Laboratories that run a liquid handler overnight need microplates and tip boxes fed to it without a person standing by. We want a four-station microplate stacker carousel that stands beside the handler, holds four removable stackers, and hands over one item at a time from whichever stack the host asks for, or takes one back. We build laboratory automation modules in small batches and sell through dealers, who install and service them on site with ordinary hand tools. Our volume does not carry hard moulds, and two fitters assemble each unit.

The stackers exist. Each has a foot of 190 x 152 mm with two holes for 6.35 mm pins, 152.4 mm apart and 58.5 mm from the foot's centre toward its open side. The labware column stands 21.5 mm off centre the same way. A 14-contact plug at 2.54 mm pitch sits on the opposite side. Host, stop pendant and barcode reader connect by DE-9.

| Need | Target or limit |
|---|---|
| Yearly volume | 250 |
| Load on each stacker position | 5 kg, of which 2 kg labware; any may be empty |
| Item | 0.3 kg, 127.76 x 85.48 mm, up to 44 mm high |
| Hand-over point | item's centre at least 175 mm outside the base, resting 150 to 200 mm above the bench |
| Item from any stack | within 20 s |
| Length at rest | 950 mm |
| Depth, including anything that swings | 700 mm |
| Height at its highest, without stackers | 450 mm |
| Mass without stackers | 20 kg |
| 100 N pressed down on any outer part | must not tip it |
| Force on a trapped hand | 75 N |
| Power failure | no stack may sink |
| Supply | 230 V, 150 W |
| Safety | IEC 61010-1 |

# The design

**What moves up and down**

One item has to leave the bottom of a column, so column and tray must part by more than 44 mm, plus the 17 mm that the tray stands above the frame's underside while it bears the column. I settle on 70 mm of vertical travel. Either the tray moves or the stacks do.

Moving the tray means moving the whole arm, which reaches out over the handler. The 100 N push then lands on the tray's outer edge, 591 mm from the hub, and puts 59 N m on the vertical guides. The same push on the tip of a stacker frame, at 305 mm, gives 31 N m. So the arm is bolted down and the rotor rises. The price is weight: four full stackers are 20 kg, and I estimate rotor and carriage at 8 kg, so the lift carries 28 x 9.81 = 275 N. I rate it at 400 N.

In the lowest position the tray stands inside the frame's window and bears the column. The stacker releases, the rotor rises, and one item stays behind. The tray floor is 180 mm above the bench. Raised, the frames' underside is at 233 mm, which clears a 44 mm plate by 9 mm.

Four frames 206 mm wide meet at their corners once their inner edges are 103 mm from the axis, so they cannot sit closer. With room for bolts and sockets, the column comes to 241 mm from the hub, and the frames' rounded corners sweep a circle of 634 mm.

**A lift that holds and a lift that feels**

A ball screw would be efficient, but 275 N on a 3 mm lead drives it back with about 0.12 N m, so it needs a brake. A Tr14 x 3 trapezoidal screw has a lead angle of 4.4° and holds by friction. At an assumed efficiency of 0.33, 400 N takes 400 x 0.003 / (2π x 0.33) = 0.58 N m. A closed-loop 1.2 N m stepper drives it 1:1 by toothed belt, at 600 rpm for 30 mm/s.

That motor could push with over 800 N before it stalls, so its stall report cannot protect a hand. The carriage therefore rests on the nut through a ring load cell. The controller stops and reverses on a 15 N change, and comparators cut the step pulses at 44 N without it. Two shoulder screws keep the nut from turning. They let it float 0.75 mm sideways and let the carriage lift 2 mm, so they carry none of the weight in work.

The hub's middle is taken by spindle and cable, so the screw stands 70 mm off axis. That adds 19 N m, which two 15 mm profile rails, 168 mm apart, take together with uneven stacks. Two adjacent full stackers give 5 x 9.81 x 0.241 x √2 = 17 N m. The spindle runs in two 6007 bearings 60 mm apart, so that tilt is about 280 N on each.

**Turning and holding a station**

Four full stackers have an inertia of 20 x 0.241² = 1.16 kg m². Reaching 60°/s in half a second takes 2.4 N m, plus the rotor's own share. A 0.55 N m stepper run at 1.35 A gives 0.37 N m, and two belt stages of 4:1 and 5:1 make that 7.4 N m at stall.

The tray's tabs pass the frame's gap with about 1.8 mm a side, so the station must be held accurately, with or without power. Motor current alone does not do that. A fixed pin does: as the rotor descends, one of four bronze bushes slides over it. The pin is 9.8 mm in a 10 mm bush at 89 mm radius, which leaves 0.1 x 241 / 89 = 0.27 mm each way at the stack. It is engaged over the lowest 26 mm, and the frame is clear of the tray's lips once it has risen 23 mm. Four flats leave only two narrow lands, facing along the bushes' path, so a rotor leaning under uneven stacks does not bind.

The rotor turns 270°, not endlessly. Its cable passes the 25 mm spindle bore and twists 135° each way, so there is no slip ring. A post and two buffers guard the ends.

**The arm over the neighbour**

A fixed arm fits the resting length, so I need no telescope. A 12 mm profile rail on a 25 x 19 mm aluminium beam carries the tray through 290 mm. The first 10 mm is for parking, and the lift is locked out over 9 mm of it because the tray's lip would foul the frame. At 150 mm/s a 3 mm screw would need 3,000 rpm; a belt on a 20-tooth, 2 mm pulley needs 225. At 1.15 A the motor stalls at about 45 N. With 100 N on the extended tray's edge the beam sees about 32 MPa at its first side channel and the arm post about 80 MPa at its slots, against a yield of 240 MPa for 6061-T6.

The feet follow from the tipping limit. Taking 15 kg at the hub, feet 170 mm out on the arm side would let 59 N on the extended tray's edge tip the unit. At 290 mm it takes about 140 N.

**Making 250 a year**

The covers are ABS V0, thermoformed at 3.5 mm for base and hub, with 2 to 3.5° of draft, then routed. Moulds for a 638 mm shell are out of reach. The arm cover is a closed box, which no forming tool releases, so its lid is a separate routed sheet, glued on.

Frames, plates and uprights that locate something are milled from 6061-T6, with dowels where position matters. Flags, guards and light brackets are laser-cut from 5052-H32 or stainless 304, and folded where they need it. The chassis is 6 mm plate, pocketed by 3.8 mm, with two angles and a cross bar to lead the screw's load to the feet. Motors, rails, screw, bearings, belts, plungers and the 24 V supply are bought.

For fire safety the floor is closed under supply, board and mains wiring. Its twenty 70 x 2 mm slots lie in the empty front bays.

The carriage's six leads hang in a 38 mm radius loop that rolls as the lift moves. The shuttle carries no cable, because a sensor in the sleeve looks at the tray.

Assembly starts with the chassis and its electrics, then the screw and lift motor. The carriage is built on the bench and lowered onto the nut. The rear guide is dowelled; the front one is tightened after one stroke, so the two do not fight. Then come arm, shells, rotor, tray and hub cover. For service, two screws free the hub cover, and the shells slide off front and rear. Ordinary tools suffice, but dealers must be given a hook spanner for the spindle's locknut.

**Check against the brief**

- Volume of 250: no piece needs a hard mould; whether two fitters keep up, at about one a working day, is to be timed.
- 5 kg on any position: to be tested. I estimate that one full stacker with none opposite leans the rotor up to 0.15° and moves its seat by up to 0.6 mm.
- Item: met. The nest is 128.8 x 86.5 mm, with 9 mm over a 44 mm plate.
- Stackers: nest, pins and column follow the brief's sizes, and there are three DE-9 connectors. The foot's corner radius (16 mm in the nest) and the plug's place are to be measured.
- Hand-over: met, 202 mm outside the base and 180 mm high.
- 20 s: to be tested. Tray in 1.9, lift 2.3, turn 4.5, down 2.3, up 2.3 and out 1.9 make 15.2 s, before ramps and release.
- Length 838 of 950 mm, swept depth 634 of 700 mm, height 382 of 450 mm raised: met.
- Mass: to be weighed. The budget is 15 kg; my count of the pieces comes nearer 17.
- Tipping: met by calculation, 140 N at the worst place.
- Trapped hand: to be tested. The lift trips at 44 N and the shuttle stalls near 45 N. The rotor gives 7.4 / 0.146 = 51 N at the frames' inner corners. The gap under the frames stays open, so this limit matters. These are steady forces: four full stackers at 60°/s also hold 0.64 J, which 75 N needs over 8 mm to stop. The turn must be slowed, within the 20 s, or the frames' edges padded.
- Power failure: no stack sinks while thread friction exceeds 0.074, set by the screw's lead angle; greased bronze on steel has about 0.1, to be confirmed under vibration. A raised rotor can still be turned slowly by hand.
- 230 V: met, by a 100 to 240 V supply. 150 W: draw to be measured. The lift motor takes 24 x 3 = 72 W and never runs with the carousel.
- IEC 61010-1: to be tested.

One clearance needs care in the build: at full reach the shuttle block passes only 0.7 mm over the idler's flange.

design.py (build123d, millimetres) builds the pieces and their assembly, and ends with product, the parts list, where each made piece names the folder of its shop programs. Its other words: bodies: what moves as one, the first standing still; joins: how the copies of a body hold; joints: a tree, each at 0 in the pose drawn; after: joints that move first; holds_by: the pair that keeps a setting, or hand, or load; stops: copies that meet at the end of a range; couples: gears, screws, belts and cables; cables: drawn only; order: each copy with the way it comes from, and how far; show: about six seconds of the product at work; carries: the load of its use; yearly: how many are made in a year; spec: the ratings, loads, sizes and flows of such a product; turn: leaves its place by turning; drives: what moves each axis; tools: tool points with their payload; unit: two parts of one bought reducer or screw. Part 1 of 4:

FILE: design.py
"""Four-station microplate stacker carousel: a base with a shuttle arm, and a rotor that turns and lifts four stacker seats."""
import functools
import math

from build123d import *


# ---- Base shell
SHELL_X, SHELL_Y, SHELL_RIM, BASE_TOP = 319, 207, 14, 81  # half sizes at the rim
SHELL_DRAFT, SHELL_NOSE, SHELL_EDGE, WALL = 2, 23, 5, 3.5
SEAM = 0.8  # between the two halves
PEDESTAL, PEDESTAL_TOP, PEDESTAL_DRAFT = 148, 150, 3
PEDESTAL_CORNER, PEDESTAL_EDGE, PEDESTAL_ROOT = 30, 9, 12
WELL, WELL_R = 111.5, 23.5  # opening for the lift
ARM_GATE_X, ARM_GATE_Y = 154, 29.5  # notch for the arm
GROOVE_DEPTH, GROOVE_FLANK = 2, 0.4  # the flank's slope
VENT_X, VENT_W, VENT_PITCH, VENTS, VENT_FOOT, VENT_REACH = 266, 6.4, 10, 7, 26, 181
PLUG_X, PLUG_Y, PLUG_D, CUP_D, CUP_DEPTH, CUP_DRAFT = 198, 146, 21, 22.6, 6.5, 5
PLUG_RIB = 0.4  # squeezed in the cup
STRIP_L, STRIP_H, STRIP_Z, STRIP_T, RECESS_DEPTH = 426, 30, 41, 0.5, 1.8
PORT_X0, PORT_X1, PORT_Z, PORT_H, PORT_R = 96, 291, 40, 33, 4  # window for the rear panel
END_SCREW_Y, END_SCREW_Z = 25, 40

# ---- Hub cover
HUB, HUB_TOP, HUB_DRAFT, HUB_R = 137, 312, 3.5, 25
HUB_GROOVE_W, HUB_GROOVE_PITCH, HUB_GROOVES, HUB_GROOVE_FOOT, HUB_GROOVE_REACH = 6.8, 12.5, 4, 187, 103
HUB_RIB_FOOT, HUB_SCREW_Z = 201, 195
COVER_PLAY = 0.4  # at each leg of its bracket, as a formed wall strays

# ---- Stacker frame, drawn at the front station
FRAME_Z, SEAT_Z, FRAME_TOP = 163, 166, 182
FRAME_HALF, FRAME_TIP, FRAME_R = 103, 305, 19
NEST_HALF, NEST_IN, NEST_OUT, NEST_R = 95.5, 143, 296, 16
LEAD_H, LEAD_ANGLE = 8, 30
WINDOW_HALF, WINDOW_IN, WINDOW_OUT, WINDOW_R = 77, 169, 266.5, 3.2
GAP_HALF, GAP_BEVEL = 50.3, 6
GAP_LEAD, GAP_LEAD_END = 2, 294  # chamfer under the gap, which steers the frame past the tray's tabs
PIN_X, PIN_Y, PIN_D, PIN_H, PIN_NOSE, PIN_TIP, PIN_SHANK = 76.2, 278, 6.35, 10.5, 6, 0.5, 4.01
PLUNGER_Y, PLUNGER_Z, PLUNGER_END = 221, 171, 121
SOCKET_X, SOCKET_L, SOCKET_T, SOCKET_Z0, SOCKET_H, SOCKET_FACE = -47, 45, 4, SEAT_Z, 11, 153
SOCKET_PITCH, SOCKET_WAYS, SOCKET_SCREWS, SOCKET_SCREW_Z = 2.54, 14, 38, 169.5
NOTCH_W, NOTCH_R, LUG_W, LUG_TOP = 52, 1.8, 6, 172
FRAME_BOLT_X, FRAME_DOWEL_X, FRAME_BOLT_Y = (-88, 0, 88), 76, 115
FRAME_POCKET_X, FRAME_POCKET_L, FRAME_POCKET_Y, FRAME_POCKET_W = 39, 62, 119.5, 27
WIRE_W, WIRE_DEPTH, PLUG_SLOT_L, PLUG_SLOT_Y = 8, 7, 36, 124  # open channel under the frame for the socket's lead, and a slot that its plug passes

# ---- Arm cover and tray
ARM_ROOT, ARM_TIP, ARM_HALF, ARM_Z, ARM_TOP, ARM_WALL, LID_T = 148, 519, 28.5, 89, 140, 2, 3
ARM_RAKE, ARM_DRAFT, ARM_KEEL_R, ARM_EDGE = 12, 1, 8, 2
SLOT_Y0, SLOT_Y1, SLOT_END = 10.5, 18.5, 513
OVAL_X, OVAL_Z, OVAL_L, OVAL_H = 413, 111, 47, 15
ARM_GROOVE_X, ARM_GROOVES, ARM_GROOVE_W, ARM_GROOVE_PITCH, ARM_GROOVE_DEPTH, ARM_GROOVE_TOP = 460, 4, 5.5, 10, 0.6, 134
ARM_SCREW_X, ARM_SCREW_Y = (170, 298, 426), -16
BEARER_X0, BEARER_X1, BEARER_Y, BEARER_W, BEARER_T, BEARER_SCREW_Y = 152, 470, -14, 10, 2, -20  # an angle on the beam, under the lid
TRAY_X, TRAY_Z, TRAY_T = 231, 180, 2
NEST_L, NEST_W = 128.8, 86.5  # ANSI/SLAS 1 microplate, 127.76 x 85.48
TRAY_WAIST, TAB_W, TAB_X, TAB_ROOT_R, LIP, LIP_ANGLE, TRAY_SPLIT = 29, 19, (-46.5, 40.5), 4, 5.5, 60, 5
TRAY_SCREW_X, TRAY_EYES = (-12, 6.5), ((-52, 31), (45, -32))
BRACKET_Y, BRACKET_T, BRACKET_REACH = 13, 3, -9
BRACKET_FLANGE = (178, 243)
BRACKET_OUTLINE = [(178, 162), (152, 138.5), (148, 134), (148, 92.5), (192, 92.5), (207, 112), (207, 134), (189, 134), (189, 138.5), (221, 165), (237, 165), (243, 170)]

# ---- Chassis and what stands on it
FLOOR_Z, DECK, CHASSIS_X, CHASSIS_Y, POCKET_DEPTH = 12, 18, 314.5, 202.5, 3.8
FEET_X, FEET_Y, FOOT_NUT_H = (-170, 290), 168, 4  # set and locked from outside; the right pair stands far out, against a load on the arm
DOCK_X, DOCK_Y = 300, 100  # M6 from below, for the bracket that ties the unit to the liquid handler
STRINGER_X0, STRINGER_L, STRINGER_Y, STRINGER_H, STRINGER_W, STRINGER_T = -150, 378, 161, 30, 20, 2  # two angles and a cross bar lead the lift's load to the feet
STRINGER_SCREWS, STRINGER_PITCH, STRINGER_ROW = 7, 60, 11
CROSS_X, CROSS_L, CROSS_T, CROSS_H, CROSS_SCREWS, CROSS_PITCH = 105, 320, 8, 25, 6, 60
POST_D, POST_L = 12, 53
SUPPLY_AT, SUPPLY_SIZE, SUPPLY_SCREWS = (-208, 62), (159, 97, 30), (117, 77)
BOARD_AT, BOARD_SIZE, BOARD_SCREWS, BOARD_T, STANDOFF = (215, 82), (160, 100), (150, 90), 2, 12
CHASSIS_POCKETS = [(-304, -112, -132, -42), (-285, -112, -36, 8), (122, 288, -132, -46), (149, 281, 30, 132), (-257, -159, 18, 128), (-304, -276, 40, 132), (-304, -210, 138, 192), (-304, -210, -192, -138),
                   (-104, -22, -152, 152), (-16, 32, -48, 48), (22, 94, -152, -96), (22, 94, 34, 110), (150, 284, -14, 24), (-142, -112, 18, 112)]
VENT_SLOTS = [(x, -60 - 6 * k) for x in (-208, 215) for k in range(10)]  # in the empty front bays: the floor is closed under supply, boards and mains wiring (IEC 61010-1, 9.3.2)
VENT_SLOT = (70, 2)
EARTH_AT, TIES_AT, SUPPLY_CLAMP_AT = (294, 146), ((60, 187), (-112, 124)), (58, 151)
CROSS_TIE_Y, CROSS_CLAMP_Y = 44, 100  # on the cross bar: for the lift motor's lead, and for those of the carriage
MAIN_PLUGS = {"supply": (-72, 30), "lift": (-72, 12), "carousel": (-72, -8), "shuttle": (-72, -26), "hub": (44, -44), "load cell": (62, -44), "barcode": (-55, 44), "host": (-35, 44), "pendant": (5, 44),
              **{name: (13 * k - 58, -44) for k, name in enumerate(("lift low", "lift high", "shuttle in", "shuttle out", "home", "index", "labware"))}}  # on the main board
PLUG_H, STUD = 7, 6  # of a header on a board; of a standoff
END_BRACKET_W, END_BRACKET_T, END_FOOT_X = 64, 2, 298

# ---- Rear panel
PANEL_Y, PANEL_T, PANEL_X0, PANEL_X1, PANEL_TOP = 200.5, 1.5, 88, 298, 61
PANEL_SCREW_X, PANEL_SCREW_Y = (95, 220, 291), 188
INLET_X, INLET_SCREWS, INLET_CUT, JACK_Z = 256, 51, (42, 27), 39.5  # IEC 60320 C14
DSUB_X, DSUB_SCREWS, DSUB_EAR = (194.5, 156, 117.5), 25, 3.1  # DE-9: pendant, RS-232, barcode reader
DSUB_CUT, DSUB_BACK, DSUB_FLANGE_T, DSUB_INSERT, JACK_H = (20.5, 11.4, 3.4), (19.3, 10.7, 3.2), 1, 4, 4.8  # IEC 60807 size E, mounted from behind: width, height and corner of the cut-out and of the rear shell

# ---- Lift
LIFT, LIFT_OVERRUN = 70, 1  # the buffers stand clear of the working stroke, so that the load cell bears the whole carriage
PLATE_Z, PLATE_TOP = 86, 94
SLEEVE, SLEEVE_R, SLEEVE_T, SLEEVE_Z0, SLEEVE_Z1 = 108, 20, 1.2, 74, 159
SLEEVE_SCREW_X, SLEEVE_SCREW_Y, EYE_Z, EYE_SCREWS = 31, 20, 118, 22
UPRIGHT_W, UPRIGHT_Y, UPRIGHT_BACK, UPRIGHT_NECK_Z, UPRIGHT_TOE = 20, 84, 104, 150, 160
NOSE_T, NOSE_BACK, SHOULDER_H = 10, 96, 2  # the nose is the upper stop; rail and block are pushed against shoulders
UPRIGHT_BOLT_Y, UPRIGHT_DOWEL_Y = (94, 124, 152), (109, 138)
LIFT_RAIL = dict(width=15, height=10, waist=12.6, top=16, gap=4, block_w=32, block_l=58.8, steel_l=43.4, holes=25, thread=4)
LIFT_RAIL_Z, LIFT_RAIL_L, LIFT_RAIL_HOLES, LIFT_BLOCK_Z = 19.5, 140, (10, 50, 90, 130), 50.6
CHEEK_W, CHEEK_T, CHEEK_BOLT_X, CHEEK_DOWEL_X, CHEEK_TIE_Z = 52, 12, 20, 11.5, 50
GUIDE_NOTCH_W, GUIDE_NOTCH_Y, BUFFER_NOTCH_W, MOTOR_NOTCH = 46, 70, 13, (39, -29)
SCREW_X, SCREW_D, SCREW_LEAD, SCREW_SEAT, SCREW_THREAD_Z, SCREW_TOP = 70, 14, 3, 10, 69, 176  # Tr14 x 3: its root of 10.5 leaves the pulley's seat and the shoulder solid
NUT_FLANGE, NUT_FLANGE_T, NUT_D, NUT_L, NUT_FLOAT = 54, 5, 20, 25, 0.75  # the carriage rests on the nut, which finds its own centre
KEEPER_D, KEEPER_L, KEEPER_THREAD, KEEPER_THREAD_L, KEEPER_SPAN = 6, 20, 5, 9.5, 44  # ISO 7379 shoulder screws in the nut's flange: it cannot turn, and the carriage lifts only 2 off it
CELL_D, CELL_H, CELL_SCREWS = 36, 10, 29  # the load cell between nut and lift plate
LIFT_BELT_C, LIFT_BELT_Z = 60, 62.35
LIFT_SENSOR_Y, LIFT_SENSOR_Z, LIFT_FLAG_Y = 94, 60, (76, 86)
BLOCK_W, BLOCK_L, BLOCK_H, BLOCK_BOLTS, BLOCK_SHOULDER, CAP_T = 30, 54, 27, 40, 3, 2
BLOCK_DOWELS = ((10, 13), (-10, -13))  # used under the lead screw
SMALL_BEARING, SMALL_SPAN, SHAFT_END = (8, 22, 7), 17, 11  # 608; the shaft's end takes an M8 x 1 lock nut
BUFFER_D, BUFFER_H = 10, 12
SENSOR_TAB, SENSOR_BASE, SENSOR_H = 9, 3, 11
LIFT_TIE, CORD_BORE, HARNESS_BORE = (-61, -35), 6.4, 9.4
LEAD_BRACKET_X, LEAD_BRACKET_Y, LEAD_BRACKET_W, LEAD_BRACKET_T, LEAD_BRACKET_TOP = 75, -93.5, 20, 3, 126  # holds the lift motor's lead off the moving sleeve
LEAD_BRACKET_FEET_Y, LEAD_BRACKET_TIES_Z = (-78, -68), (118, 72)
LOOP_X, LOOP_R, LOOP_Z, LOOP_NOTCH = 70, 38, 60, (44, 50)  # the carriage's leads hang side by side in a loop, which rolls without twist as the lift moves
LOOP_CLAMP, LOOP_GROOVE, LOOP_SCREWS, LOOP_CLAMP_Z = (38, 8, 7), (18.4, 4), 30, 103
LOOP_GUIDE_W, LOOP_GUIDE_T, LOOP_GUIDE_FLANGE, LOOP_GUIDE_FEET, LOOP_GUIDE_ROW = 46, 2, 8, 28, 8
FLAG_T = 1

# ---- Carousel
MAIN_BEARING, MAIN_BEARING_Z = (35, 62, 14), (94, 154)  # 6007
HOUSING_D, HOUSING_FLANGE, HOUSING_FLANGE_T, HOUSING_PILOT, HOUSING_PILOT_L, HOUSING_THROAT = 78, 104, 8, 70, 4, 56
WAIST_D, WAIST_Z, WAIST_CLAMP_Z = 70, (108, 138), 124.5  # of the housing, between its bearings; the clamp keeps the leads from the rear upright
HOUSING_BOLT_R, CAP_SCREW_R, PEG_R, PEG_ANGLE, OVERRUN = 45, 35, 47, -45, 2.5
STOP_Z0, STOP_Z1, STOP_BACK, STOP_SCREW_Y, STOP_SCREW_Z, STOP_BUFFER_Z = 142, 166, 57, 5, 148, 160
SPINDLE_Z, SPINDLE_THREAD_TOP, SPINDLE_BORE, SPINDLE_SLIDE, SPINDLE_SEAT, SPINDLE_SHOULDER = 28, 38.5, 25, 34.97, 35.01, 42  # the slide is also the crest of M35 x 1.5 6g
SPINDLE_FLANGE, SPINDLE_FLANGE_T, SPINDLE_PILOT, SPINDLE_BOLT_R, SPINDLE_MOUTH = 64, 8, 5, 25.5, 1
SPINDLE_DOWEL_ANGLE, KEYWAY_W, KEYWAY_FLOOR, KEYWAY_TOP, TONGUE_W, KEY_L = 45, 6, 14.9, 82, 5.9, 22  # dowel and keyway clock rotor, pulley, index disc and home flag; the keyway suits tab washer MB7
RING_D, RING_L, HOME_Z, INDEX_Z, DISC_R, DISC_T, INDEX_SLOT = 43, 7.5, 37.5, 46, 50.5, 0.5, 1.5  # a slot finds the station to 1 degree; the station pin does the rest
STATION_R, STATION_BUSH, STATION_BUSH_PRESS = 89, (10, 14), 0.03  # as the rotor comes down, one of its four bushes slides onto the pin of the rear upright
STATION_PIN_D, STATION_PIN_H, STATION_PIN_NOSE, STATION_PIN_TIP = 9.8, 38, 9, 3  # locks the rotor to 0.07 degree for as long as a frame is beside the tray; the nose gathers 2.2 degrees
STATION_PIN_LAND, STATION_PIN_FLANK, STATION_PIN_COLLAR = 1.5, 30, 1.5  # a diamond pin, pressed in with its lands along the bushes' path: the rotor may lean toward it or away under uneven stackers
STATION_HOLE, STATION_SHANK, STATION_SHANK_L = 8, 8.03, 10
GUARD_RING_IN, GUARD_RING_OUT, GUARD_RING_T, GUARD_RING_SCREW = 104, 146, 1.5, (80, 110)  # under the frames; covers the sleeve's edge at every angle, so that no gap opens there
LOCKNUT_H, TAB_WASHER_T = 8, 1.25
COUNTER_X, FIRST_BELT_C = -72.1, 63.1
SLOW_BELT_Z, FAST_BELT_Z = 62.15, 77.65  # middles of the belts
COUNTER_Z, COUNTER_COLLAR_Z, COUNTER_FLAT_TOP = 45.5, 82.8, 80
ROTOR_HALF, ROTOR_T, ROTOR_R, ROTOR_WINDOW, ROTOR_WINDOW_AT, WIRE_UP_Y = 126, 8, 12, 38, (41, 82), 117
ROTOR_TIE = (48, -9)
BRIDGE_H, BRIDGE_T, BRIDGE_ARM, HUB_BOARD_SIZE, HUB_BOARD_SCREWS = 20, 1.5, 30, (88, 112), (76, 100)
HUB_PLUGS = {"main": (0, 24), "front": (0, -50), "right": (38, 0), "rear": (0, 50), "left": (-38, 0)}  # on the hub board

# ---- Shuttle
SHUTTLE, PICK = 290, 10  # the tray works from PICK outward; the way back to the buffer is for homing and parking
STACK_R = TRAY_X + PICK  # the plates of a stacker lie over window and gap of the frame, outboard of the middle of its foot
BEAM_X0, BEAM_X1, BEAM_W, BEAM_Z, BEAM_TOP = 111, 505, 25, 103, 122
CHANNEL_X1, CHANNEL_W, CHANNEL_DEPTH, CHANNEL_LAND = 497, 12, 15, 16
SHUTTLE_RAIL = dict(width=12, height=8, waist=10, top=13, gap=3, block_w=27, block_l=45.4, steel_l=32.4, holes=20, thread=3.5)
RAIL_X, RAIL_L, RAIL_Z = 146.5, 334.5, 116
RAIL_PITCH, RAIL_HOLES, RAIL_SCREWED = 25, 13, (0, 1, 4, 6, 8, 11, 12)
CARRIAGE_X = 168.7
BELT_X0, BELT_X1, BELT_Y, BELT_Z = 132, 474, -3.5, 98
ARM_POST_T, ARM_POST_X1, ARM_POST_TOE = 12, 138, 215
ARM_BOLT_X, ARM_DOWEL_X, BEAM_BOLTS, BEAM_DOWEL_X = (119, 160, 205), (135, 182), (8, 10, 124.5, 112.5), (115, 134)
GUARD_X0, GUARD_X1, GUARD_T, GUARD_POSTS = 112, 145, 2, ((118, -6), (140, -19))  # keeps fingers out of the arm's gate
MOTOR_PLATE_Z, MOTOR_PLATE_T, MOTOR_PLATE_W, MOTOR_PLATE_BOLT_X = 74, 8, 42, (122, 132)
CLAMP_X, CLAMP_L, CLAMP_Z0, CLAMP_Z1, CLAMP_Y0, CLAMP_SCREWS, CLAMP_SCREW_Z = 160, 28, 93, 101.5, -1, 11, 97
SHUTTLE_FLAG_X, SHUTTLE_FLAG_W, SHUTTLE_FLAG_TOP, SHUTTLE_FLAG_SCREWS, SHUTTLE_FLAG_SCREW_Z, SHUTTLE_SENSOR_Y = 199, 14, 135, 7, 127, -6.5
INNER_SWITCH_X = SHUTTLE_FLAG_X - SHUTTLE_FLAG_W / 2 + PICK - 1  # the flag darkens it from the buffer to 1 short of PICK, wherever the tray could meet the frame's ledge

# ---- Bought drive parts
NEMA23 = dict(side=56.4, length=41, holes=47.14, pilot=38.1, boss=1.6, shaft=6.35, reach=21, flat=15, front=5, rear=14, ties=36, rotor=28)
NEMA23_CLOSED = NEMA23 | dict(length=78, rear=36)  # encoder and driver in the rear cap
NEMA17 = dict(side=42.3, length=40, holes=31, pilot=22, boss=2, shaft=5, reach=24, flat=15, front=8, rear=9, ties=31, rotor=22)
GT2 = dict(pitch=2, width=6, land=0.254, back=0.376, depth=0.75, root=0.6, tip=0.35, face=6.6, rim=0.5)
HTD3 = dict(pitch=3, width=9, land=0.381, back=0.86, depth=1.15, root=0.95, tip=0.6, face=10.3, rim=1.2)
HTD3_WIDE = HTD3 | dict(width=15, face=16.3)
PINION, FIRST_PINION, FIRST_WHEEL, SECOND_WHEEL, PULLEY_HUB = 20, 15, 60, 100, 7
MOTOR_PLUG, MOTOR_PLUG_LEAD = (12, 9.8, 12), 5.8  # the lift motor's angled plug, and how far from the socket its lead leaves

MILLED, EXTRUDED, SHEET, STAINLESS = "aluminium 6061-T6", "aluminium 6063-T6", "aluminium 5052-H32", "stainless steel 304"
FORMED = "ABS V0"  # the covers are the fire enclosure
LEAD_IN = {"bore": 0.5, "ream": 0.3}
DOWEL_PRESS, DOWEL_SLIP, DOWEL_SUNK, DOWEL_L = 3.98, 4.03, 7, 12  # for ISO 2338 pins, 4 m6 x 12
WASHER = {4: (4.3, 9, 0.8), 5: (5.3, 10, 1)}  # ISO 7089: bore, outside, thickness
LOCK_NUT = {4: (7, 3.2, 5), 8: (13, 6.8, 9.2)}  # ISO 10511: flats, height of the hexagon, height
LOW = (Align.CENTER, Align.CENTER, Align.MIN)
HIGH = (Align.CENTER, Align.CENTER, Align.MAX)
CLEAR = {2: 2.4, 2.5: 2.9, 3: 3.4, 4: 4.5, 5: 5.5, 6: 6.6}
PITCH = {2: 0.4, 2.5: 0.45, 3: 0.5, 4: 0.7, 5: 0.8, 6: 1, 8: 1.25}
CLINCH = {3: (4.2, 6.3, 1.5), 4: (5.4, 7.9, 2)}  # hole, body, height
DOWN, UP, FRONT, REAR, LEFT, RIGHT = (0, 0, -1), (0, 0, 1), (0, -1, 0), (0, 1, 0), (-1, 0, 0), (1, 0, 0)
STATIONS = [Rot(0, 0, 90 * k) for k in range(4)]


def tan(degrees):
    return math.tan(math.radians(degrees))


def polar(r, degrees):
    return r * math.cos(math.radians(degrees)), r * math.sin(math.radians(degrees))


def square(dx, dy, x=0, y=0):
    """The four corners of a hole pattern dx by dy about (x, y)."""
    return [(x + i * dx / 2, y + j * dy / 2) for i in (-1, 1) for j in (-1, 1)]


def spaced(count, pitch, middle=0):
    return [middle + (k - (count - 1) / 2) * pitch for k in range(count)]


def block(x0, x1, y0, y1, z0, z1):
    return Solid.make_box(x1 - x0, y1 - y0, z1 - z0, Plane((x0, y0, z0)))


def drilled(holes):
    """The room of each hole: (mouth, way in, diameter, depth, kind). A blind tapped hole is drilled three pitches deeper; seats and dowel holes get a lead-in."""
    room = []
    for mouth, way, d, depth, kind in holes:
        plane = Plane(mouth, z_dir=way)
        room.append(Solid.make_cylinder(d / 2, depth, plane))
        if lead_in := LEAD_IN.get(kind.split()[0]):
            room.append(Solid.make_cone(d / 2 + lead_in, d / 2, lead_in, plane))
        if kind == "tap":
            core = d - PITCH[d]
            room.append(Solid.make_cylinder(core / 2, depth + 3 * PITCH[d], plane))
    return room


def at(point, z_dir=UP, x_dir=None):
    return Plane(point, x_dir=x_dir, z_dir=z_dir).location


def seats(holes, stack=0):
    """Where a screw sits over each hole, with stack mm of other pieces under its head."""
    return [at(Vector(mouth) - Vector(way) * stack, -Vector(way)) for mouth, way, *_ in holes]


def turned(profile):
    """A profile of (radius, z) revolved about Z."""
    with BuildPart() as part:
        with BuildSketch(Plane.XZ):
            Polygon(*profile, align=None)
        revolve(axis=Axis.Z)
    return part.part


def ring(bore, outside, length, edge=0.3):
    a, b = bore / 2, outside / 2
    return [(a + edge, 0), (b - edge, 0), (b, edge), (b, length - edge), (b - edge, length), (a + edge, length), (a, length - edge), (a, edge)]


def flat(outline, holes=(), corner=0):
    """A face of a sheet piece: its corners, and (x, y, diameter) for each hole."""
    with BuildSketch() as face:
        Polygon(*outline, align=None)
        if corner:
            fillet(face.vertices(), corner)
        for x, y, d in holes:
            with Locations((x, y)):
                Circle(d / 2, mode=Mode.SUBTRACT)
    return face.sketch


def corners(x0, x1, y0, y1):
    return [(x0, y0), (x1, y0), (x1, y1), (x0, y1)]


def angle_bar(length, width, height, wall):
    """A stock angle along x from 0, its corner on the axis."""
    with BuildPart() as bar:
        with BuildSketch(Plane.YZ):
            Polygon((0, 0), (width, 0), (width, wall), (wall, wall), (wall, height), (0, height), align=None)
        extrude(amount=length)
    return bar.part


def d_shape(width, height, corner):
    """The outline of a D-sub's shell, its wide side up."""
    with BuildSketch() as shape:
        Trapezoid(width + 2 * corner * (1 / tan(40) - 1), height, 80, rotation=180)
        fillet(shape.vertices(), corner)
    return shape.sketch


def folded(base, thickness, folds):
    """A sheet piece. Each fold is (a, b, inner radius, angle, leg): the leg lies to the left of the base's edge a to b, and turns up."""
    with BuildPart() as sheet:
        extrude(base, amount=thickness, dir=UP)
        for a, b, radius, angle, leg in folds:
            hinge = Axis((*a, thickness + radius), Vector(b) - Vector(a))
            revolve(Face(Wire.make_polygon([(*a, 0), (*b, 0), (*b, thickness), (*a, thickness)])), hinge, angle)
            add(Solid.extrude(leg.face(), Vector(0, 0, thickness)).rotate(hinge, angle))
    return sheet.part


# ======== Formed covers

def wall_plane(half, rim, draft, z):
    """The drafted front wall at height z: x across, y up the wall, z outward."""
    return Plane((0, -half + (z - rim) * tan(draft), z), x_dir=(1, 0, 0), z_dir=(0, -1, tan(draft)))


def drafted_box(half_x, half_y, z0, z1, draft, nose=0):
    """A box that narrows upward; nose rounds its front and rear top edges."""
    with BuildPart() as box:
        with BuildSketch(Plane.YZ) as end_view:
            with Locations((0, z0)):
                Trapezoid(2 * half_y, z1 - z0, 90 - draft, align=(Align.CENTER, Align.MIN))
            if nose:
                fillet(end_view.vertices().group_by(Axis.Y)[-1], nose)
        extrude(amount=half_x + 1, both=True)
        with BuildSketch(Plane.XZ):
            with Locations((0, z0 - 1)):
                Trapezoid(2 * (half_x + tan(draft)), z1 - z0 + 2, 90 - draft, align=(Align.CENTER, Align.MIN))
        extrude(amount=half_y + 1, both=True, mode=Mode.INTERSECT)
    return box.part


def nose_axis(half, rim, top, draft, radius):
    """The axis of the round between a front wall and the top."""
    return Axis((0, -half + (top - rim) * tan(draft) + radius * tan(45 - draft / 2), top - radius), (-1, 0, 0))


def grooves(xs, width, wall, half, rim, top, draft, radius, foot, reach, depth=GROOVE_DEPTH, soft=0):
    """A row of grooves up the front wall from the height foot, round its nose and over the top as far as reach.
    With wall: the beads that they raise on the inside of the sheet; soft rounds these further, as a thick sheet does."""
    flank = depth * GROOVE_FLANK
    floor, back, shoulder = width / 2 - flank, radius * tan(45 - draft / 2), wall + soft
    nose = nose_axis(half, rim, top, draft, radius)
    with BuildSketch(Plane((0, nose.position.Y, top), x_dir=(1, 0, 0), z_dir=(0, 1, 0))) as section:
        if wall:
            with Locations((0, depth / 2 - 1.02 * soft)):
                RectangleRounded(2 * (floor + wall + 0.65 * soft), depth + 2 * shoulder, shoulder)
        else:
            Polygon((-floor, depth), (-floor - 1.5 * flank, -depth / 2), (floor + 1.5 * flank, -depth / 2), (floor, depth), align=None)
    low = section.sketch.rotate(nose, draft - 90)
    with BuildPart() as groove:
        revolve(low, nose, 90 - draft)
        for start, way, length in ((section.sketch, Vector(REAR), -reach - nose.position.Y), (low, Vector(0, -tan(draft), -1).normalized(), (top - foot) / math.cos(math.radians(draft)) - back)):
            extrude(start, amount=length + wall + soft / 2, dir=way)
            if wall:
                fillet(groove.edges().group_by(Axis((0, 0, 0), way))[-1], 0.9 * shoulder)
    with BuildPart() as row, Locations([(x, 0) for x in xs]):
        add(groove.part)
    return row.part


@functools.cache
def hub_body(wall=0, below=0):
    """The hub cover as a solid: its outside, or with wall the room in it."""
    half, soft = HUB - wall + below * tan(HUB_DRAFT), wall
    xs = [(k - (HUB_GROOVES - 1) / 2) * HUB_GROOVE_PITCH for k in range(HUB_GROOVES)]
    cuts = grooves(xs, HUB_GROOVE_W, wall, HUB, FRAME_TOP, HUB_TOP, HUB_DRAFT, HUB_R, HUB_GROOVE_FOOT, HUB_GROOVE_REACH, soft=soft)
    with BuildPart() as seat:  # the middle rib stops short of the screw
        with BuildSketch(wall_plane(HUB, FRAME_TOP, HUB_DRAFT, (HUB_GROOVE_FOOT + HUB_RIB_FOOT) / 2).offset(1)):
            Rectangle(HUB_GROOVE_PITCH, (HUB_RIB_FOOT - HUB_GROOVE_FOOT) / math.cos(math.radians(HUB_DRAFT)) + 2.8 * wall)
        extrude(amount=-1 - GROOVE_DEPTH - wall)
        if wall:
            fillet(seat.edges().filter_by(Axis.X).sort_by(Axis.Y)[-2:], 0.9 * (wall + soft))
    with BuildPart() as body:
        add(drafted_box(half, half, FRAME_TOP - below, HUB_TOP - wall, HUB_DRAFT))
        fillet(body.edges().filter_by_position(Axis.Z, FRAME_TOP + 1, HUB_TOP), HUB_R - wall)
        with PolarLocations(0, 4):
            add(cuts, mode=Mode.SUBTRACT)
            add(seat.part, mode=Mode.SUBTRACT)
    return body.part


HUB_SCREW_SEATS = [turn * wall_plane(HUB, FRAME_TOP, HUB_DRAFT, HUB_SCREW_Z).offset(-GROOVE_DEPTH).location for turn in STATIONS[::2]]
HUB_HOLES = [(tuple(seat.position), tuple(-seat.z_axis.direction), CLEAR[3], WALL + 1, "through") for seat in HUB_SCREW_SEATS]


def make_hub_cover():
    with BuildPart() as cover:
        add(hub_body())
        add(hub_body(WALL, 1), mode=Mode.SUBTRACT)
        add(drilled(HUB_HOLES), mode=Mode.SUBTRACT)
    return cover.part


@functools.cache
def base_body(wall=0, below=0):
    """Both base shells as one solid: the outside, or with wall the room in it."""
    spread = below * tan(SHELL_DRAFT) - wall
    top = BASE_TOP - wall
    with BuildPart() as pedestal:
        with BuildSketch(Plane.XY.offset(top)):
            side = 2 * (PEDESTAL - wall + wall * tan(PEDESTAL_DRAFT))
            RectangleRounded(side, side, PEDESTAL_CORNER - wall)
        extrude(amount=PEDESTAL_TOP - BASE_TOP, taper=PEDESTAL_DRAFT)
        fillet(pedestal.edges().group_by(Axis.Z)[-1], PEDESTAL_EDGE - wall)
    with BuildPart() as cup:  # for a screw and its plug
        with BuildSketch(Plane.XY.offset(top - CUP_DEPTH)):
            Circle(CUP_D / 2 - CUP_DEPTH * tan(CUP_DRAFT) + 0.93 * wall)  # the sheet keeps its thickness on the flank
        extrude(amount=CUP_DEPTH + 1, taper=-CUP_DRAFT)
        if wall:
            fillet(cup.edges().sort_by(Axis.Z)[0], 1.2 * wall)
    with BuildPart() as body:
        add(drafted_box(SHELL_X + spread, SHELL_Y + spread, SHELL_RIM - below, top, SHELL_DRAFT, SHELL_NOSE - wall))
        fillet([e for e in body.edges() if abs(e.center().X) > PLUG_X and e.center().Z > SHELL_RIM + 1], SHELL_EDGE - wall)
        add(pedestal.part)
        fillet([e for e in body.edges() if abs(e.center().Z - top) < 0.01 and max(abs(e.center().X), abs(e.center().Y)) < PEDESTAL + 1], PEDESTAL_ROOT + wall)
        with GridLocations(2 * PLUG_X, 2 * PLUG_Y, 2, 2):
            add(cup.part, mode=Mode.SUBTRACT)
    return body.part


END_SEATS = {(i, j): Plane((i * (SHELL_X - (END_SCREW_Z - SHELL_RIM) * tan(SHELL_DRAFT)), j * END_SCREW_Y, END_SCREW_Z), z_dir=(i, 0, tan(SHELL_DRAFT))) for i in (-1, 1) for j in (-1, 1)}
VENT_XS = [VENT_X + (k - (VENTS - 1) / 2) * VENT_PITCH for k in range(VENTS)]
FRONT_WALL = wall_plane(SHELL_Y, SHELL_RIM, SHELL_DRAFT, STRIP_Z)


def shell_holes(side):
    return [((i * PLUG_X, side * PLUG_Y, BASE_TOP - CUP_DEPTH), DOWN, CLEAR[5], WALL + 1, "through") for i in (-1, 1)] + [
        (tuple(END_SEATS[i, side].origin), tuple(-END_SEATS[i, side].z_dir), CLEAR[5], WALL + 1, "through") for i in (-1, 1)]


def shell_opening():
    """What is routed out of the top: the lift's well and the gate of the arm."""
    with BuildSketch() as opening:
        RectangleRounded(2 * WELL, 2 * WELL, WELL_R)
        with Locations((ARM_GATE_X / 2, 0)):
            RectangleRounded(ARM_GATE_X, 2 * ARM_GATE_Y, 9)
    return opening.sketch


def shell_half(side):
    with BuildPart() as shell:
        add(base_body())
        add(base_body(WALL, 1), mode=Mode.SUBTRACT)
        with PolarLocations(0, 2):
            add(grooves(VENT_XS, VENT_W, 0, SHELL_Y, SHELL_RIM, BASE_TOP, SHELL_DRAFT, SHELL_NOSE, VENT_FOOT, VENT_REACH), mode=Mode.SUBTRACT)
        split(bisect_by=Plane((0, side * SEAM / 2, 0), z_dir=(0, side, 0)))
        extrude(Pos(0, 0, BASE_TOP - WALL - 1) * shell_opening(), amount=PEDESTAL_TOP, mode=Mode.SUBTRACT)
        add(drilled(shell_holes(side)), mode=Mode.SUBTRACT)
    return shell.part


def recess_face():
    return flat(corners(-STRIP_L / 2 - 2, STRIP_L / 2 + 2, -STRIP_H / 2 - 2, STRIP_H / 2 + 2), corner=3)


def port_face():
    return flat(corners((PORT_X0 - PORT_X1) / 2, (PORT_X1 - PORT_X0) / 2, -PORT_H / 2, PORT_H / 2), corner=PORT_R)


def make_front_shell():
    with BuildPart() as shell:
        add(shell_half(-1))
        with BuildSketch(FRONT_WALL):  # recess for the front strip; round corners and square flanks
            add(recess_face())
        extrude(amount=-RECESS_DEPTH, mode=Mode.SUBTRACT)
    return shell.part


def make_rear_shell():
    with BuildPart() as shell:
        add(shell_half(1))
        with BuildSketch(Plane.XZ.offset(-SHELL_Y)):
            with Locations(((PORT_X0 + PORT_X1) / 2, PORT_Z)):
                add(port_face())
        extrude(amount=3 * WALL, mode=Mode.SUBTRACT)
    return shell.part


def front_strip_face():
    return flat(corners(-STRIP_L / 2, STRIP_L / 2, -STRIP_H / 2, STRIP_H / 2), corner=1)


def make_front_strip():
    return folded(front_strip_face(), STRIP_T, [])


ARM_RIM = ARM_TOP - LID_T
ARM_DEPTH, TROUGH = ARM_RIM - ARM_Z, at((ARM_GROOVE_X, 0, ARM_RIM), DOWN, RIGHT)  # the trough is drawn upside down, from the middle of its grooves
TROUGH_HOLES = [((x - ARM_GROOVE_X, -ARM_SCREW_Y, ARM_DEPTH), DOWN, CLEAR[4], ARM_WALL + 1, "through") for x in ARM_SCREW_X]
OVAL = Plane((OVAL_X - ARM_GROOVE_X, ARM_HALF, ARM_RIM - OVAL_Z), x_dir=RIGHT, z_dir=REAR)


def trough_body(wall=0, below=0):
    """The trough of the arm as a solid: its outside, or with wall the room in it. below runs it on past its rim and its root."""
    root, tip, top = ARM_ROOT - ARM_GROOVE_X - 2 * below, ARM_TIP - ARM_GROOVE_X - wall, ARM_DEPTH - wall
    xs = [(k - (ARM_GROOVES - 1) / 2) * ARM_GROOVE_PITCH for k in range(ARM_GROOVES)]
    cuts = grooves(xs, ARM_GROOVE_W, wall, ARM_HALF, 0, ARM_DEPTH, ARM_DRAFT, ARM_KEEL_R, ARM_RIM - ARM_GROOVE_TOP, -3, ARM_GROOVE_DEPTH)
    with BuildPart() as body:
        with BuildSketch(Plane.YZ.offset(root)), Locations((0, -below)):
            Trapezoid(2 * (ARM_HALF - wall + below * tan(ARM_DRAFT)), top + below, 90 - ARM_DRAFT, align=(Align.CENTER, Align.MIN))
        extrude(amount=tip - root + below)
        split(bisect_by=Plane((tip, 0, 0), z_dir=(-1, 0, -tan(ARM_RAKE))))
        fillet([e for e in body.edges().group_by(Axis.Z)[-1] if e.center().X > root + 1 or below > ARM_WALL], ARM_KEEL_R - wall)
        with PolarLocations(0, 2):
            add(cuts, mode=Mode.SUBTRACT)
    return body.part


def oval_face():
    with BuildSketch() as oval:
        SlotOverall(OVAL_L, OVAL_H)
    return oval.sketch


def make_arm_trough():
    with BuildPart() as trough:
        add(trough_body())
        add(trough_body(ARM_WALL, 1), mode=Mode.SUBTRACT)
        extrude(OVAL * oval_face(), amount=-2 * ARM_WALL, mode=Mode.SUBTRACT)
        add(drilled(TROUGH_HOLES), mode=Mode.SUBTRACT)
    return trough.part


def make_arm_lid():  # no forming tool lets a closed box go, so the arm cover's top is a piece of its own, glued on
    with BuildPart() as lid:
        add(block(ARM_ROOT, ARM_TIP, -ARM_HALF, ARM_HALF, ARM_RIM, ARM_TOP))
        fillet([e for e in lid.edges().group_by(Axis.Z)[-1] if e.center().X > ARM_ROOT + 1], ARM_EDGE)
        add(block(0, SLOT_END, SLOT_Y0, SLOT_Y1, ARM_RIM, ARM_TOP), mode=Mode.SUBTRACT)
    return lid.part


BEARER_L, BEARER_H = BEARER_X1 - BEARER_X0, ARM_RIM - BEAM_TOP
BEARER_HOLES = [((BEARER_X1 - x, BEARER_Y - BEARER_SCREW_Y, BEARER_T), DOWN, CLEAR[3], BEARER_T, "through") for x in ARM_SCREW_X]


def make_lid_bearer():
    return holed(angle_bar(BEARER_L, BEARER_W, BEARER_H, BEARER_T), BEARER_HOLES)


# ======== Stacker frame and tray

LUG_FACE = SOCKET_FACE - SOCKET_T
FRAME_HOLES = (
    [((x, -FRAME_BOLT_Y, FRAME_TOP), DOWN, 5, 12, "tap") for x in FRAME_BOLT_X]
    + [((i * FRAME_DOWEL_X, -FRAME_BOLT_Y, FRAME_TOP), DOWN, DOWEL_PRESS, 8, "ream") for i in (-1, 1)]
    + [((i * PIN_X, -PIN_Y, SEAT_Z), DOWN, DOWEL_PRESS, SEAT_Z - FRAME_Z, "ream through") for i in (-1, 1)])
FRAME_SIDE_HOLES = (
    [((i * FRAME_HALF, -PLUNGER_Y, PLUNGER_Z), (-i, 0, 0), 6, FRAME_HALF - NEST_HALF + 1, "tap through") for i in (-1, 1)]
    + [((SOCKET_X + i * SOCKET_SCREWS / 2, -LUG_FACE, SOCKET_SCREW_Z), (0, 1, 0), 2, 6, "tap") for i in (-1, 1)])
GUARD_RING_TAPS = [((i * GUARD_RING_SCREW[0], -GUARD_RING_SCREW[1], FRAME_Z), UP, 2.5, 5.5, "tap") for i in (-1, 1)]


def frame_nest():
    with BuildSketch() as nest:
        with Locations((0, -(NEST_IN + NEST_OUT) / 2)):
            RectangleRounded(2 * NEST_HALF, NEST_OUT - NEST_IN, NEST_R)
    return nest.sketch


def frame_blank():
    with BuildPart() as frame:
        with BuildSketch(Plane.XY.offset(FRAME_Z)) as outline:
            with Locations((0, -FRAME_HALF)):
                Rectangle(2 * FRAME_HALF, FRAME_TIP - FRAME_HALF, align=(Align.CENTER, Align.MAX))
            fillet(outline.vertices().group_by(Axis.Y)[0], FRAME_R)
            chamfer(outline.vertices().group_by(Axis.Y)[-1], 0.5)
            Polygon((-GAP_HALF, -WINDOW_OUT), (-GAP_HALF, GAP_BEVEL - FRAME_TIP), (-GAP_HALF - GAP_BEVEL, -FRAME_TIP), (GAP_HALF + GAP_BEVEL, -FRAME_TIP),
                    (GAP_HALF, GAP_BEVEL - FRAME_TIP), (GAP_HALF, -WINDOW_OUT), align=None, mode=Mode.SUBTRACT)
            with Locations((0, -(WINDOW_IN + WINDOW_OUT) / 2)):
                Rectangle(2 * WINDOW_HALF, WINDOW_OUT - WINDOW_IN, mode=Mode.SUBTRACT)
            with Locations((SOCKET_X, -NEST_IN)):
                Rectangle(NOTCH_W, WINDOW_IN - NEST_IN, align=(Align.CENTER, Align.MAX), mode=Mode.SUBTRACT)
            fillet([v for v in outline.vertices() if abs(v.Y + WINDOW_OUT) < 0.1], WINDOW_R)
            fillet([v for v in outline.vertices() if abs(v.Y + WINDOW_IN) < 0.1], NOTCH_R)
        extrude(amount=FRAME_TOP - FRAME_Z)
        extrude(Pos(0, 0, SEAT_Z) * frame_nest(), amount=FRAME_TOP - SEAT_Z, mode=Mode.SUBTRACT)
        for face, top in ((SOCKET_FACE, SEAT_Z), (LUG_FACE, LUG_TOP)):  # stepped lugs for the socket
            with BuildSketch(Plane.XY.offset(FRAME_Z)):
                with Locations((SOCKET_X, -NEST_IN + 1)), GridLocations(SOCKET_SCREWS, 0, 2, 1):
                    Rectangle(LUG_W, face - NEST_IN + 1, align=(Align.CENTER, Align.MAX))
            extrude(amount=top - FRAME_Z)
        with BuildSketch(Plane.XY.offset(FRAME_TOP)):
            with Locations((0, -FRAME_POCKET_Y)), GridLocations(2 * FRAME_POCKET_X, 0, 2, 1):
                RectangleRounded(FRAME_POCKET_L, FRAME_POCKET_W, 7)
        extrude(amount=SEAT_Z - FRAME_TOP, mode=Mode.SUBTRACT)
    return frame.part


def wire_channel():
    with BuildSketch() as channel:
        with Locations((SOCKET_X, -PLUG_SLOT_Y)):
            SlotOverall(PLUG_SLOT_L, WIRE_W)
        with Locations((SOCKET_X, -(NEST_IN + PLUG_SLOT_Y) / 2)):
            SlotCenterToCenter(NEST_IN - PLUG_SLOT_Y, WIRE_W, rotation=90)
    return channel.sketch


def gap_lead_in():
    """The room of the chamfer under one side of the gap, about a line 1 inside the gap; it runs out short of the frame's tip."""
    size = GAP_LEAD + 1
    with BuildPart() as room:
        with BuildSketch(Plane.XZ):
            Polygon((-size, 0), (size, 0), (0, size), align=None)
        extrude(amount=WINDOW_OUT - size - GAP_LEAD_END)
        Cone(size, 0, size, align=LOW)
    return room.part


def make_frame():
    with BuildPart() as frame:
        add(frame_blank())
        extrude(Pos(0, 0, FRAME_TOP - LEAD_H) * frame_nest(), amount=LEAD_H + 1, taper=-LEAD_ANGLE, mode=Mode.SUBTRACT)  # lead-in for the stacker
        extrude(Pos(0, 0, FRAME_Z) * wire_channel(), amount=WIRE_DEPTH, mode=Mode.SUBTRACT)
        add([Pos(i * (GAP_HALF - 1), -GAP_LEAD_END, FRAME_Z) * gap_lead_in() for i in (-1, 1)], mode=Mode.SUBTRACT)
        add(drilled(FRAME_HOLES + FRAME_SIDE_HOLES + GUARD_RING_TAPS), mode=Mode.SUBTRACT)
    return frame.part


def make_locating_pin():
    with BuildPart() as pin:
        with BuildSketch(Plane.XZ):
            with BuildLine():
                r, shank, tip = PIN_D / 2, PIN_SHANK / 2, PIN_TIP
                Polyline((tip, PIN_H), (0, PIN_H), (0, FRAME_Z - SEAT_Z), (shank - 0.3, FRAME_Z - SEAT_Z), (shank, FRAME_Z - SEAT_Z + 0.3), (shank, 0), (r, 0), (r, PIN_H - PIN_NOSE))
                TangentArc((r, PIN_H - PIN_NOSE), (tip, PIN_H), tangent=(0, 1))
            make_face()
        revolve(axis=Axis.Z)
    return pin.part


def tray_sheet():
    x, y = NEST_L / 2 - 1, NEST_W / 2 - 1
    with BuildSketch() as floor:
        Rectangle(2 * x, 2 * TRAY_WAIST)
        with Locations([(tab, 0) for tab in TAB_X]):
            Rectangle(TAB_W, 2 * y)
        fillet([v for v in floor.vertices() if abs(abs(v.Y) - TRAY_WAIST) < 0.1 and abs(v.X) < x - 1], TAB_ROOT_R)
        with Locations((-x, 0)):
            Circle(TRAY_SPLIT, mode=Mode.SUBTRACT)
        with Locations(TRAY_EYES):
            Circle(1.5, mode=Mode.SUBTRACT)
    with BuildSketch() as end:
        with Locations((x + LIP / 2, 0)):
            Rectangle(LIP, 2 * TRAY_WAIST)
        fillet(end.vertices().group_by(Axis.X)[-1], 3)
    lips = [((x, TRAY_WAIST), (x, -TRAY_WAIST), end.sketch)]
    lips += [((-x, a), (-x, b), flat(corners(-x - LIP, -x, a, b))) for a, b in ((-TRAY_WAIST, -TRAY_SPLIT), (TRAY_SPLIT, TRAY_WAIST))]
    for a, b in [(tab - TAB_W / 2, tab + TAB_W / 2) for tab in TAB_X]:
        lips += [((a, y), (b, y), flat(corners(a, b, y, y + LIP))), ((b, -y), (a, -y), flat(corners(a, b, -y - LIP, -y)))]
    return floor.sketch, TRAY_T, [(a, b, TRAY_T, LIP_ANGLE, leg) for a, b, leg in lips]


TRAY_HOLES = [((x, 0, TRAY_T), DOWN, CLEAR[2.5], TRAY_T, "through") for x in TRAY_SCREW_X]
SINK = 4.7  # for ISO 7046 M2.5


def countersunk(blank, holes):
    with BuildPart() as piece:
        add(blank)
        with Locations([hole[0] for hole in holes]):
            CounterSinkHole(CLEAR[2.5] / 2, SINK / 2, counter_sink_angle=90)
    return piece.part


def make_tray():
    return countersunk(folded(*tray_sheet()), TRAY_HOLES)


# ======== Chassis and the sheet pieces on it

CHASSIS_T, MOTOR_Z, ARM_POST_Y = DECK - FLOOR_Z, DECK + POST_L, -BEAM_W - ARM_POST_T / 2
CHEEK_Y = UPRIGHT_Y - LIFT_RAIL["top"]
SHELL_POSTS, ALL_FEET = square(2 * PLUG_X, 2 * PLUG_Y), [(x, j * FEET_Y) for x in FEET_X for j in (-1, 1)]
MOTOR_POSTS = square(NEMA23["holes"], NEMA23["holes"], SCREW_X, -LIFT_BELT_C)
UPRIGHT_BOLTS = [(0, j * y) for j in (1, -1) for y in UPRIGHT_BOLT_Y]
ARM_BOLTS = [(x, ARM_POST_Y) for x in ARM_BOLT_X]
# The rear guide is the datum and is dowelled; the front one floats on its screws, which are tightened after one stroke of the lift.
CHASSIS_DOWELS = [(0, y) for y in UPRIGHT_DOWEL_Y] + [(SCREW_X + x, y) for x, y in BLOCK_DOWELS] + [(x, ARM_POST_Y) for x in ARM_DOWEL_X]

STRINGER_HOLE_X = spaced(STRINGER_SCREWS, STRINGER_PITCH, STRINGER_L / 2)
STRINGER_BOLTS = [(STRINGER_X0 + x, j * (STRINGER_Y + STRINGER_ROW)) for j in (1, -1) for x in STRINGER_HOLE_X]
CROSS_BOLTS = [(CROSS_X, y) for y in spaced(CROSS_SCREWS, CROSS_PITCH)]
LIFT_BUFFERS = [(0, j * (CHEEK_Y - CHEEK_T / 2)) for j in (1, -1)]
END_FEET, PANEL_FEET = square(2 * END_FOOT_X, 2 * END_SCREW_Y), [(x, PANEL_SCREW_Y) for x in PANEL_SCREW_X]
LOOP_Y, LOOP_GUIDE_Y = LOOP_NOTCH[1] + LOOP_GROOVE[1] / 2 + LOOP_R, LOOP_NOTCH[1] + LOOP_GROOVE[1] + 2 * LOOP_R  # the loop's middle, and the face that its fixed leg lies on
LOOP_FEET = [(x, LOOP_GUIDE_Y - LOOP_GUIDE_T - LOOP_GUIDE_ROW) for x in spaced(2, LOOP_GUIDE_FEET, LOOP_X)]
LEAD_FEET = [(LEAD_BRACKET_X, y) for y in LEAD_BRACKET_FEET_Y]
CHASSIS_HOLES = [((*xy, DECK), DOWN, d, CHASSIS_T, kind) for places, d, kind in (
    (ALL_FEET, 8, "tap through"),
    (SHELL_POSTS + MOTOR_POSTS + CROSS_BOLTS, CLEAR[4], "through"),
    ([(DOCK_X, j * DOCK_Y) for j in (-1, 1)], 6, "tap through"),
    (UPRIGHT_BOLTS + ARM_BOLTS, CLEAR[6], "through"),
    (CHASSIS_DOWELS, DOWEL_PRESS, "ream through"),
    (LIFT_BUFFERS + END_FEET + PANEL_FEET + LOOP_FEET + LEAD_FEET + STRINGER_BOLTS + [EARTH_AT, SUPPLY_CLAMP_AT, *TIES_AT], 4, "tap through"),
    ([(SCREW_X, j * BLOCK_BOLTS / 2) for j in (-1, 1)], 5, "tap through"),
    (square(*SUPPLY_SCREWS, *SUPPLY_AT), CLEAR[3], "through"),
    (square(*BOARD_SCREWS, *BOARD_AT), 3, "tap through")) for xy in places]


def chassis_blank():
    with BuildPart() as chassis:
        with BuildSketch(Plane.XY.offset(FLOOR_Z)):
            RectangleRounded(2 * CHASSIS_X, 2 * CHASSIS_Y, 3)
            with Locations(VENT_SLOTS):
                SlotOverall(*VENT_SLOT, mode=Mode.SUBTRACT)
            with Locations((SCREW_X, 0)):
                Circle(11, mode=Mode.SUBTRACT)
        extrude(amount=CHASSIS_T)
        with BuildSketch(Plane.XY.offset(DECK)):
            for x0, x1, y0, y1 in CHASSIS_POCKETS:
                with Locations(((x0 + x1) / 2, (y0 + y1) / 2)):
                    RectangleRounded(x1 - x0, y1 - y0, 9)
        extrude(amount=-POCKET_DEPTH, mode=Mode.SUBTRACT)
    return chassis.part


def holed(blank, holes):
    with BuildPart() as piece:
        add(blank)
        add(drilled(holes), mode=Mode.SUBTRACT)
    return piece.part


def make_chassis():
    return holed(chassis_blank(), CHASSIS_HOLES)


def tie_sizes(bore):
    """Of a tie mount: the height of the cable's middle, and how far it lies to the side of the screw."""
    return bore / 2 + 1.3, bore / 2 + 5.8


STRINGER_HOLES = [((x, STRINGER_ROW, STRINGER_T), DOWN, CLEAR[4], STRINGER_T, "through") for x in STRINGER_HOLE_X]
CROSS_HOLES = [((0, y, 0), UP, 4, 9.5, "tap") for _, y in CROSS_BOLTS] + [((0, y, CROSS_H), DOWN, 4, 6, "tap") for y in (CROSS_TIE_Y, CROSS_CLAMP_Y)]


def make_stringer():
    return holed(angle_bar(STRINGER_L, STRINGER_W, STRINGER_H, STRINGER_T), STRINGER_HOLES)


def make_cross_bar():
    with BuildPart() as bar:
        Box(CROSS_T, CROSS_L, CROSS_H, align=LOW)
        add(drilled(CROSS_HOLES), mode=Mode.SUBTRACT)
    return bar.part


POST_HOLES = [((0, 0, 0), UP, 4, 10, "tap"), ((0, 0, POST_L), DOWN, 4, 10, "tap")]
POST_PROFILE = [(0, 0), (POST_D / 2 - 0.5, 0), (POST_D / 2, 0.5), (POST_D / 2, POST_L - 0.5), (POST_D / 2 - 0.5, POST_L), (0, POST_L)]


def make_post():
    return holed(turned(POST_PROFILE), POST_HOLES)


END_HINGE_X = SHELL_X - WALL - (DECK + 2 * END_BRACKET_T - SHELL_RIM) * tan(SHELL_DRAFT) - 2 * END_BRACKET_T


def end_bracket_sheet():
    w, foot = END_BRACKET_W / 2, END_FOOT_X - END_HINGE_X
    rise = (END_SEATS[1, 1].origin - Vector(END_HINGE_X, 0, DECK + 2 * END_BRACKET_T)).dot(Vector(-tan(SHELL_DRAFT), 0, 1).normalized())
    base = flat(corners(foot - 7, 0, -w, w), [(foot, j * END_SCREW_Y, CLEAR[4]) for j in (-1, 1)])
    leg = flat(corners(0, rise + 9, -w, w), [(rise, j * END_SCREW_Y, CLINCH[4][0]) for j in (-1, 1)])
    return base, END_BRACKET_T, [((0, w), (0, -w), END_BRACKET_T, 90 + SHELL_DRAFT, leg)]


def make_end_bracket():
    return folded(*end_bracket_sheet())


PANEL = at((0, PANEL_Y, 0), FRONT, RIGHT)  # the sheet's x and y are the product's x and z
INLET_EARS = [(INLET_X + i * INLET_SCREWS / 2, JACK_Z) for i in (-1, 1)]
DSUB_EARS = [(x + i * DSUB_SCREWS / 2, JACK_Z) for x in DSUB_X for i in (-1, 1)]


def rear_panel_sheet():
    fold = DECK + 2 * PANEL_T
    with BuildSketch() as face:
        add(flat(corners(PANEL_X0, PANEL_X1, fold, PANEL_TOP), [(*ear, CLINCH[3][0]) for ear in INLET_EARS] + [(*ear, DSUB_EAR) for ear in DSUB_EARS]))
        with Locations((INLET_X, JACK_Z)):
            RectangleRounded(*INLET_CUT, 1.5, mode=Mode.SUBTRACT)
        with Locations([(x, JACK_Z) for x in DSUB_X]):
            add(d_shape(*DSUB_CUT), mode=Mode.SUBTRACT)
    row = fold - (PANEL_Y - 2 * PANEL_T - PANEL_SCREW_Y)
    foot = flat(corners(PANEL_X0, PANEL_X1, row - 6, fold), [(x, row, CLEAR[4]) for x in PANEL_SCREW_X])
    return face.sketch, PANEL_T, [((PANEL_X1, fold), (PANEL_X0, fold), PANEL_T, 90, foot)]


def make_rear_panel():
    return folded(*rear_panel_sheet())


LEAD_BRACKET = at((LEAD_BRACKET_X, LEAD_BRACKET_Y, 0), REAR, LEFT)  # the sheet's x and y are the product's -x and z
LEAD_BRACKET_TAPS = [((LEAD_BRACKET_X - SCREW_X - tie_sizes(CORD_BORE)[1], z, 0), UP, 4, LEAD_BRACKET_T, "tap through") for z in LEAD_BRACKET_TIES_Z]


def lead_bracket_sheet():
    w, fold = LEAD_BRACKET_W / 2, DECK + 2 * LEAD_BRACKET_T
    rows = [fold - (y - LEAD_BRACKET_Y - 2 * LEAD_BRACKET_T) for y in LEAD_BRACKET_FEET_Y]
    foot = flat(corners(-w, w, min(rows) - 7, fold), [(0, row, CLEAR[4]) for row in rows])
    return flat(corners(-w, w, fold, LEAD_BRACKET_TOP)), LEAD_BRACKET_T, [((w, fold), (-w, fold), LEAD_BRACKET_T, 90, foot)]


def make_lead_bracket():
    return holed(folded(*lead_bracket_sheet()), LEAD_BRACKET_TAPS)


LOOP_GUIDE = at((LOOP_X, LOOP_GUIDE_Y + LOOP_GUIDE_T, 0), FRONT, RIGHT)  # the sheet's x and y are the product's x and z


def loop_guide_sheet():
    """A channel on a foot; the loop's fixed leg lies between its flanges."""
    w, t = LOOP_GUIDE_W / 2, LOOP_GUIDE_T
    fold, low, top = DECK + 2 * t, DECK + 4 * t, LOOP_CLAMP_Z + 6
    web = flat(corners(-w, w, fold, top), [(x, LOOP_CLAMP_Z, CLINCH[3][0]) for x in spaced(2, LOOP_SCREWS)])
    foot = flat(corners(-w, w, fold - LOOP_GUIDE_ROW - 7, fold), [(x, fold - LOOP_GUIDE_ROW, CLEAR[4]) for x in spaced(2, LOOP_GUIDE_FEET)])
    right, left = (flat(corners(*sorted((i * w, i * (w + LOOP_GUIDE_FLANGE))), low, top)) for i in (1, -1))
    return web, t, [((w, top), (w, low), t, 90, right), ((-w, low), (-w, top), t, 90, left), ((w, fold), (-w, fold), t, 90, foot)]


def make_loop_guide():
    return folded(*loop_guide_sheet())


def bare_board(size, screws):
    with BuildPart() as board:
        with BuildSketch():
            Rectangle(*size)
            with GridLocations(*screws, 2, 2):
                Circle(1.6, mode=Mode.SUBTRACT)
        extrude(amount=BOARD_T)
    return board.part


def make_main_board():
    return bare_board(BOARD_SIZE, BOARD_SCREWS)


def make_hub_board():
    return bare_board(HUB_BOARD_SIZE, HUB_BOARD_SCREWS)


# ======== Lift

NOSE_Z, CHEEK_Z, CHEEK_FACE, CHEEK_SINK = PLATE_Z + BUFFER_H + LIFT + LIFT_OVERRUN, DECK + BUFFER_H + LIFT_OVERRUN, CHEEK_Y - CHEEK_T, 5.5
LIFT_RAIL_TAPS = [((0, UPRIGHT_Y, LIFT_RAIL_Z + z), REAR, 3, 8, "tap") for z in LIFT_RAIL_HOLES]
LIFT_SENSOR_TAPS = [((UPRIGHT_W / 2, LIFT_SENSOR_Y, LIFT_SENSOR_Z + z + SENSOR_TAB), LEFT, 3, 6.5, "tap") for z in (0, LIFT)]
STATION_SEAT = ((0, STATION_R, NOSE_Z + NOSE_T), DOWN, STATION_HOLE, STATION_SHANK_L + 2, "ream")  # used in the rear upright
UPRIGHT_HOLES = (LIFT_RAIL_TAPS + LIFT_SENSOR_TAPS + [STATION_SEAT]
                 + [((0, y, DECK), UP, 6, 12, "tap") for y in UPRIGHT_BOLT_Y] + [((0, y, DECK), UP, DOWEL_SLIP, 8, "ream") for y in UPRIGHT_DOWEL_Y])


def upright_side(face):
    with BuildSketch(Plane.YZ) as side:
        Polygon((face, DECK), (UPRIGHT_TOE, DECK), (UPRIGHT_TOE, DECK + 18), (UPRIGHT_BACK, DECK + 42), (UPRIGHT_BACK, UPRIGHT_NECK_Z),
                (NOSE_BACK, NOSE_Z + NOSE_T), (CHEEK_FACE, NOSE_Z + NOSE_T), (CHEEK_FACE, NOSE_Z), (face, NOSE_Z), align=None)
        fillet([v for v in side.vertices() if abs(v.Y - DECK - 42) < 0.1], 10)
        fillet([v for v in side.vertices() if abs(v.Y - NOSE_Z) < 0.1 and v.X > CHEEK_FACE + 1], 6.5)
    return side.sketch


def upright_blank():
    with BuildPart() as upright:
        extrude(upright_side(UPRIGHT_Y), amount=UPRIGHT_W / 2, both=True)
        extrude(Pos(-UPRIGHT_W / 2, 0, 0) * upright_side(UPRIGHT_Y - SHOULDER_H), amount=(UPRIGHT_W - LIFT_RAIL["width"]) / 2, dir=RIGHT)  # shoulder for the rail
    return upright.part


def make_upright():
    return holed(upright_blank(), UPRIGHT_HOLES)


STATION_PIN_PROFILE = [
    (0, -STATION_SHANK_L), (STATION_SHANK / 2 - 0.5, -STATION_SHANK_L), (STATION_SHANK / 2, 0.5 - STATION_SHANK_L), (STATION_SHANK / 2, 0),
    (STATION_PIN_D / 2, 0), (STATION_PIN_D / 2, STATION_PIN_H - STATION_PIN_NOSE), (STATION_PIN_TIP / 2, STATION_PIN_H), (0, STATION_PIN_H)]


def station_pin_diamond():
    """Four flats, which leave a land of the turned body toward +x and -x."""
    edge = STATION_PIN_LAND / 2
    y = edge + math.sqrt((STATION_PIN_D / 2) ** 2 - edge ** 2) * tan(STATION_PIN_FLANK)
    x = y / tan(STATION_PIN_FLANK)
    return flat([(x, 0), (0, y), (-x, 0), (0, -y)])


def make_station_pin():
    with BuildPart() as pin:
        add(turned(STATION_PIN_PROFILE))
        with BuildSketch(Plane.XY.offset(STATION_PIN_COLLAR)):
            Circle(STATION_PIN_D)
            add(station_pin_diamond(), mode=Mode.SUBTRACT)
        extrude(amount=STATION_PIN_H, mode=Mode.SUBTRACT)
    return pin.part


CHEEK_MIDDLE = CHEEK_Y - CHEEK_T / 2
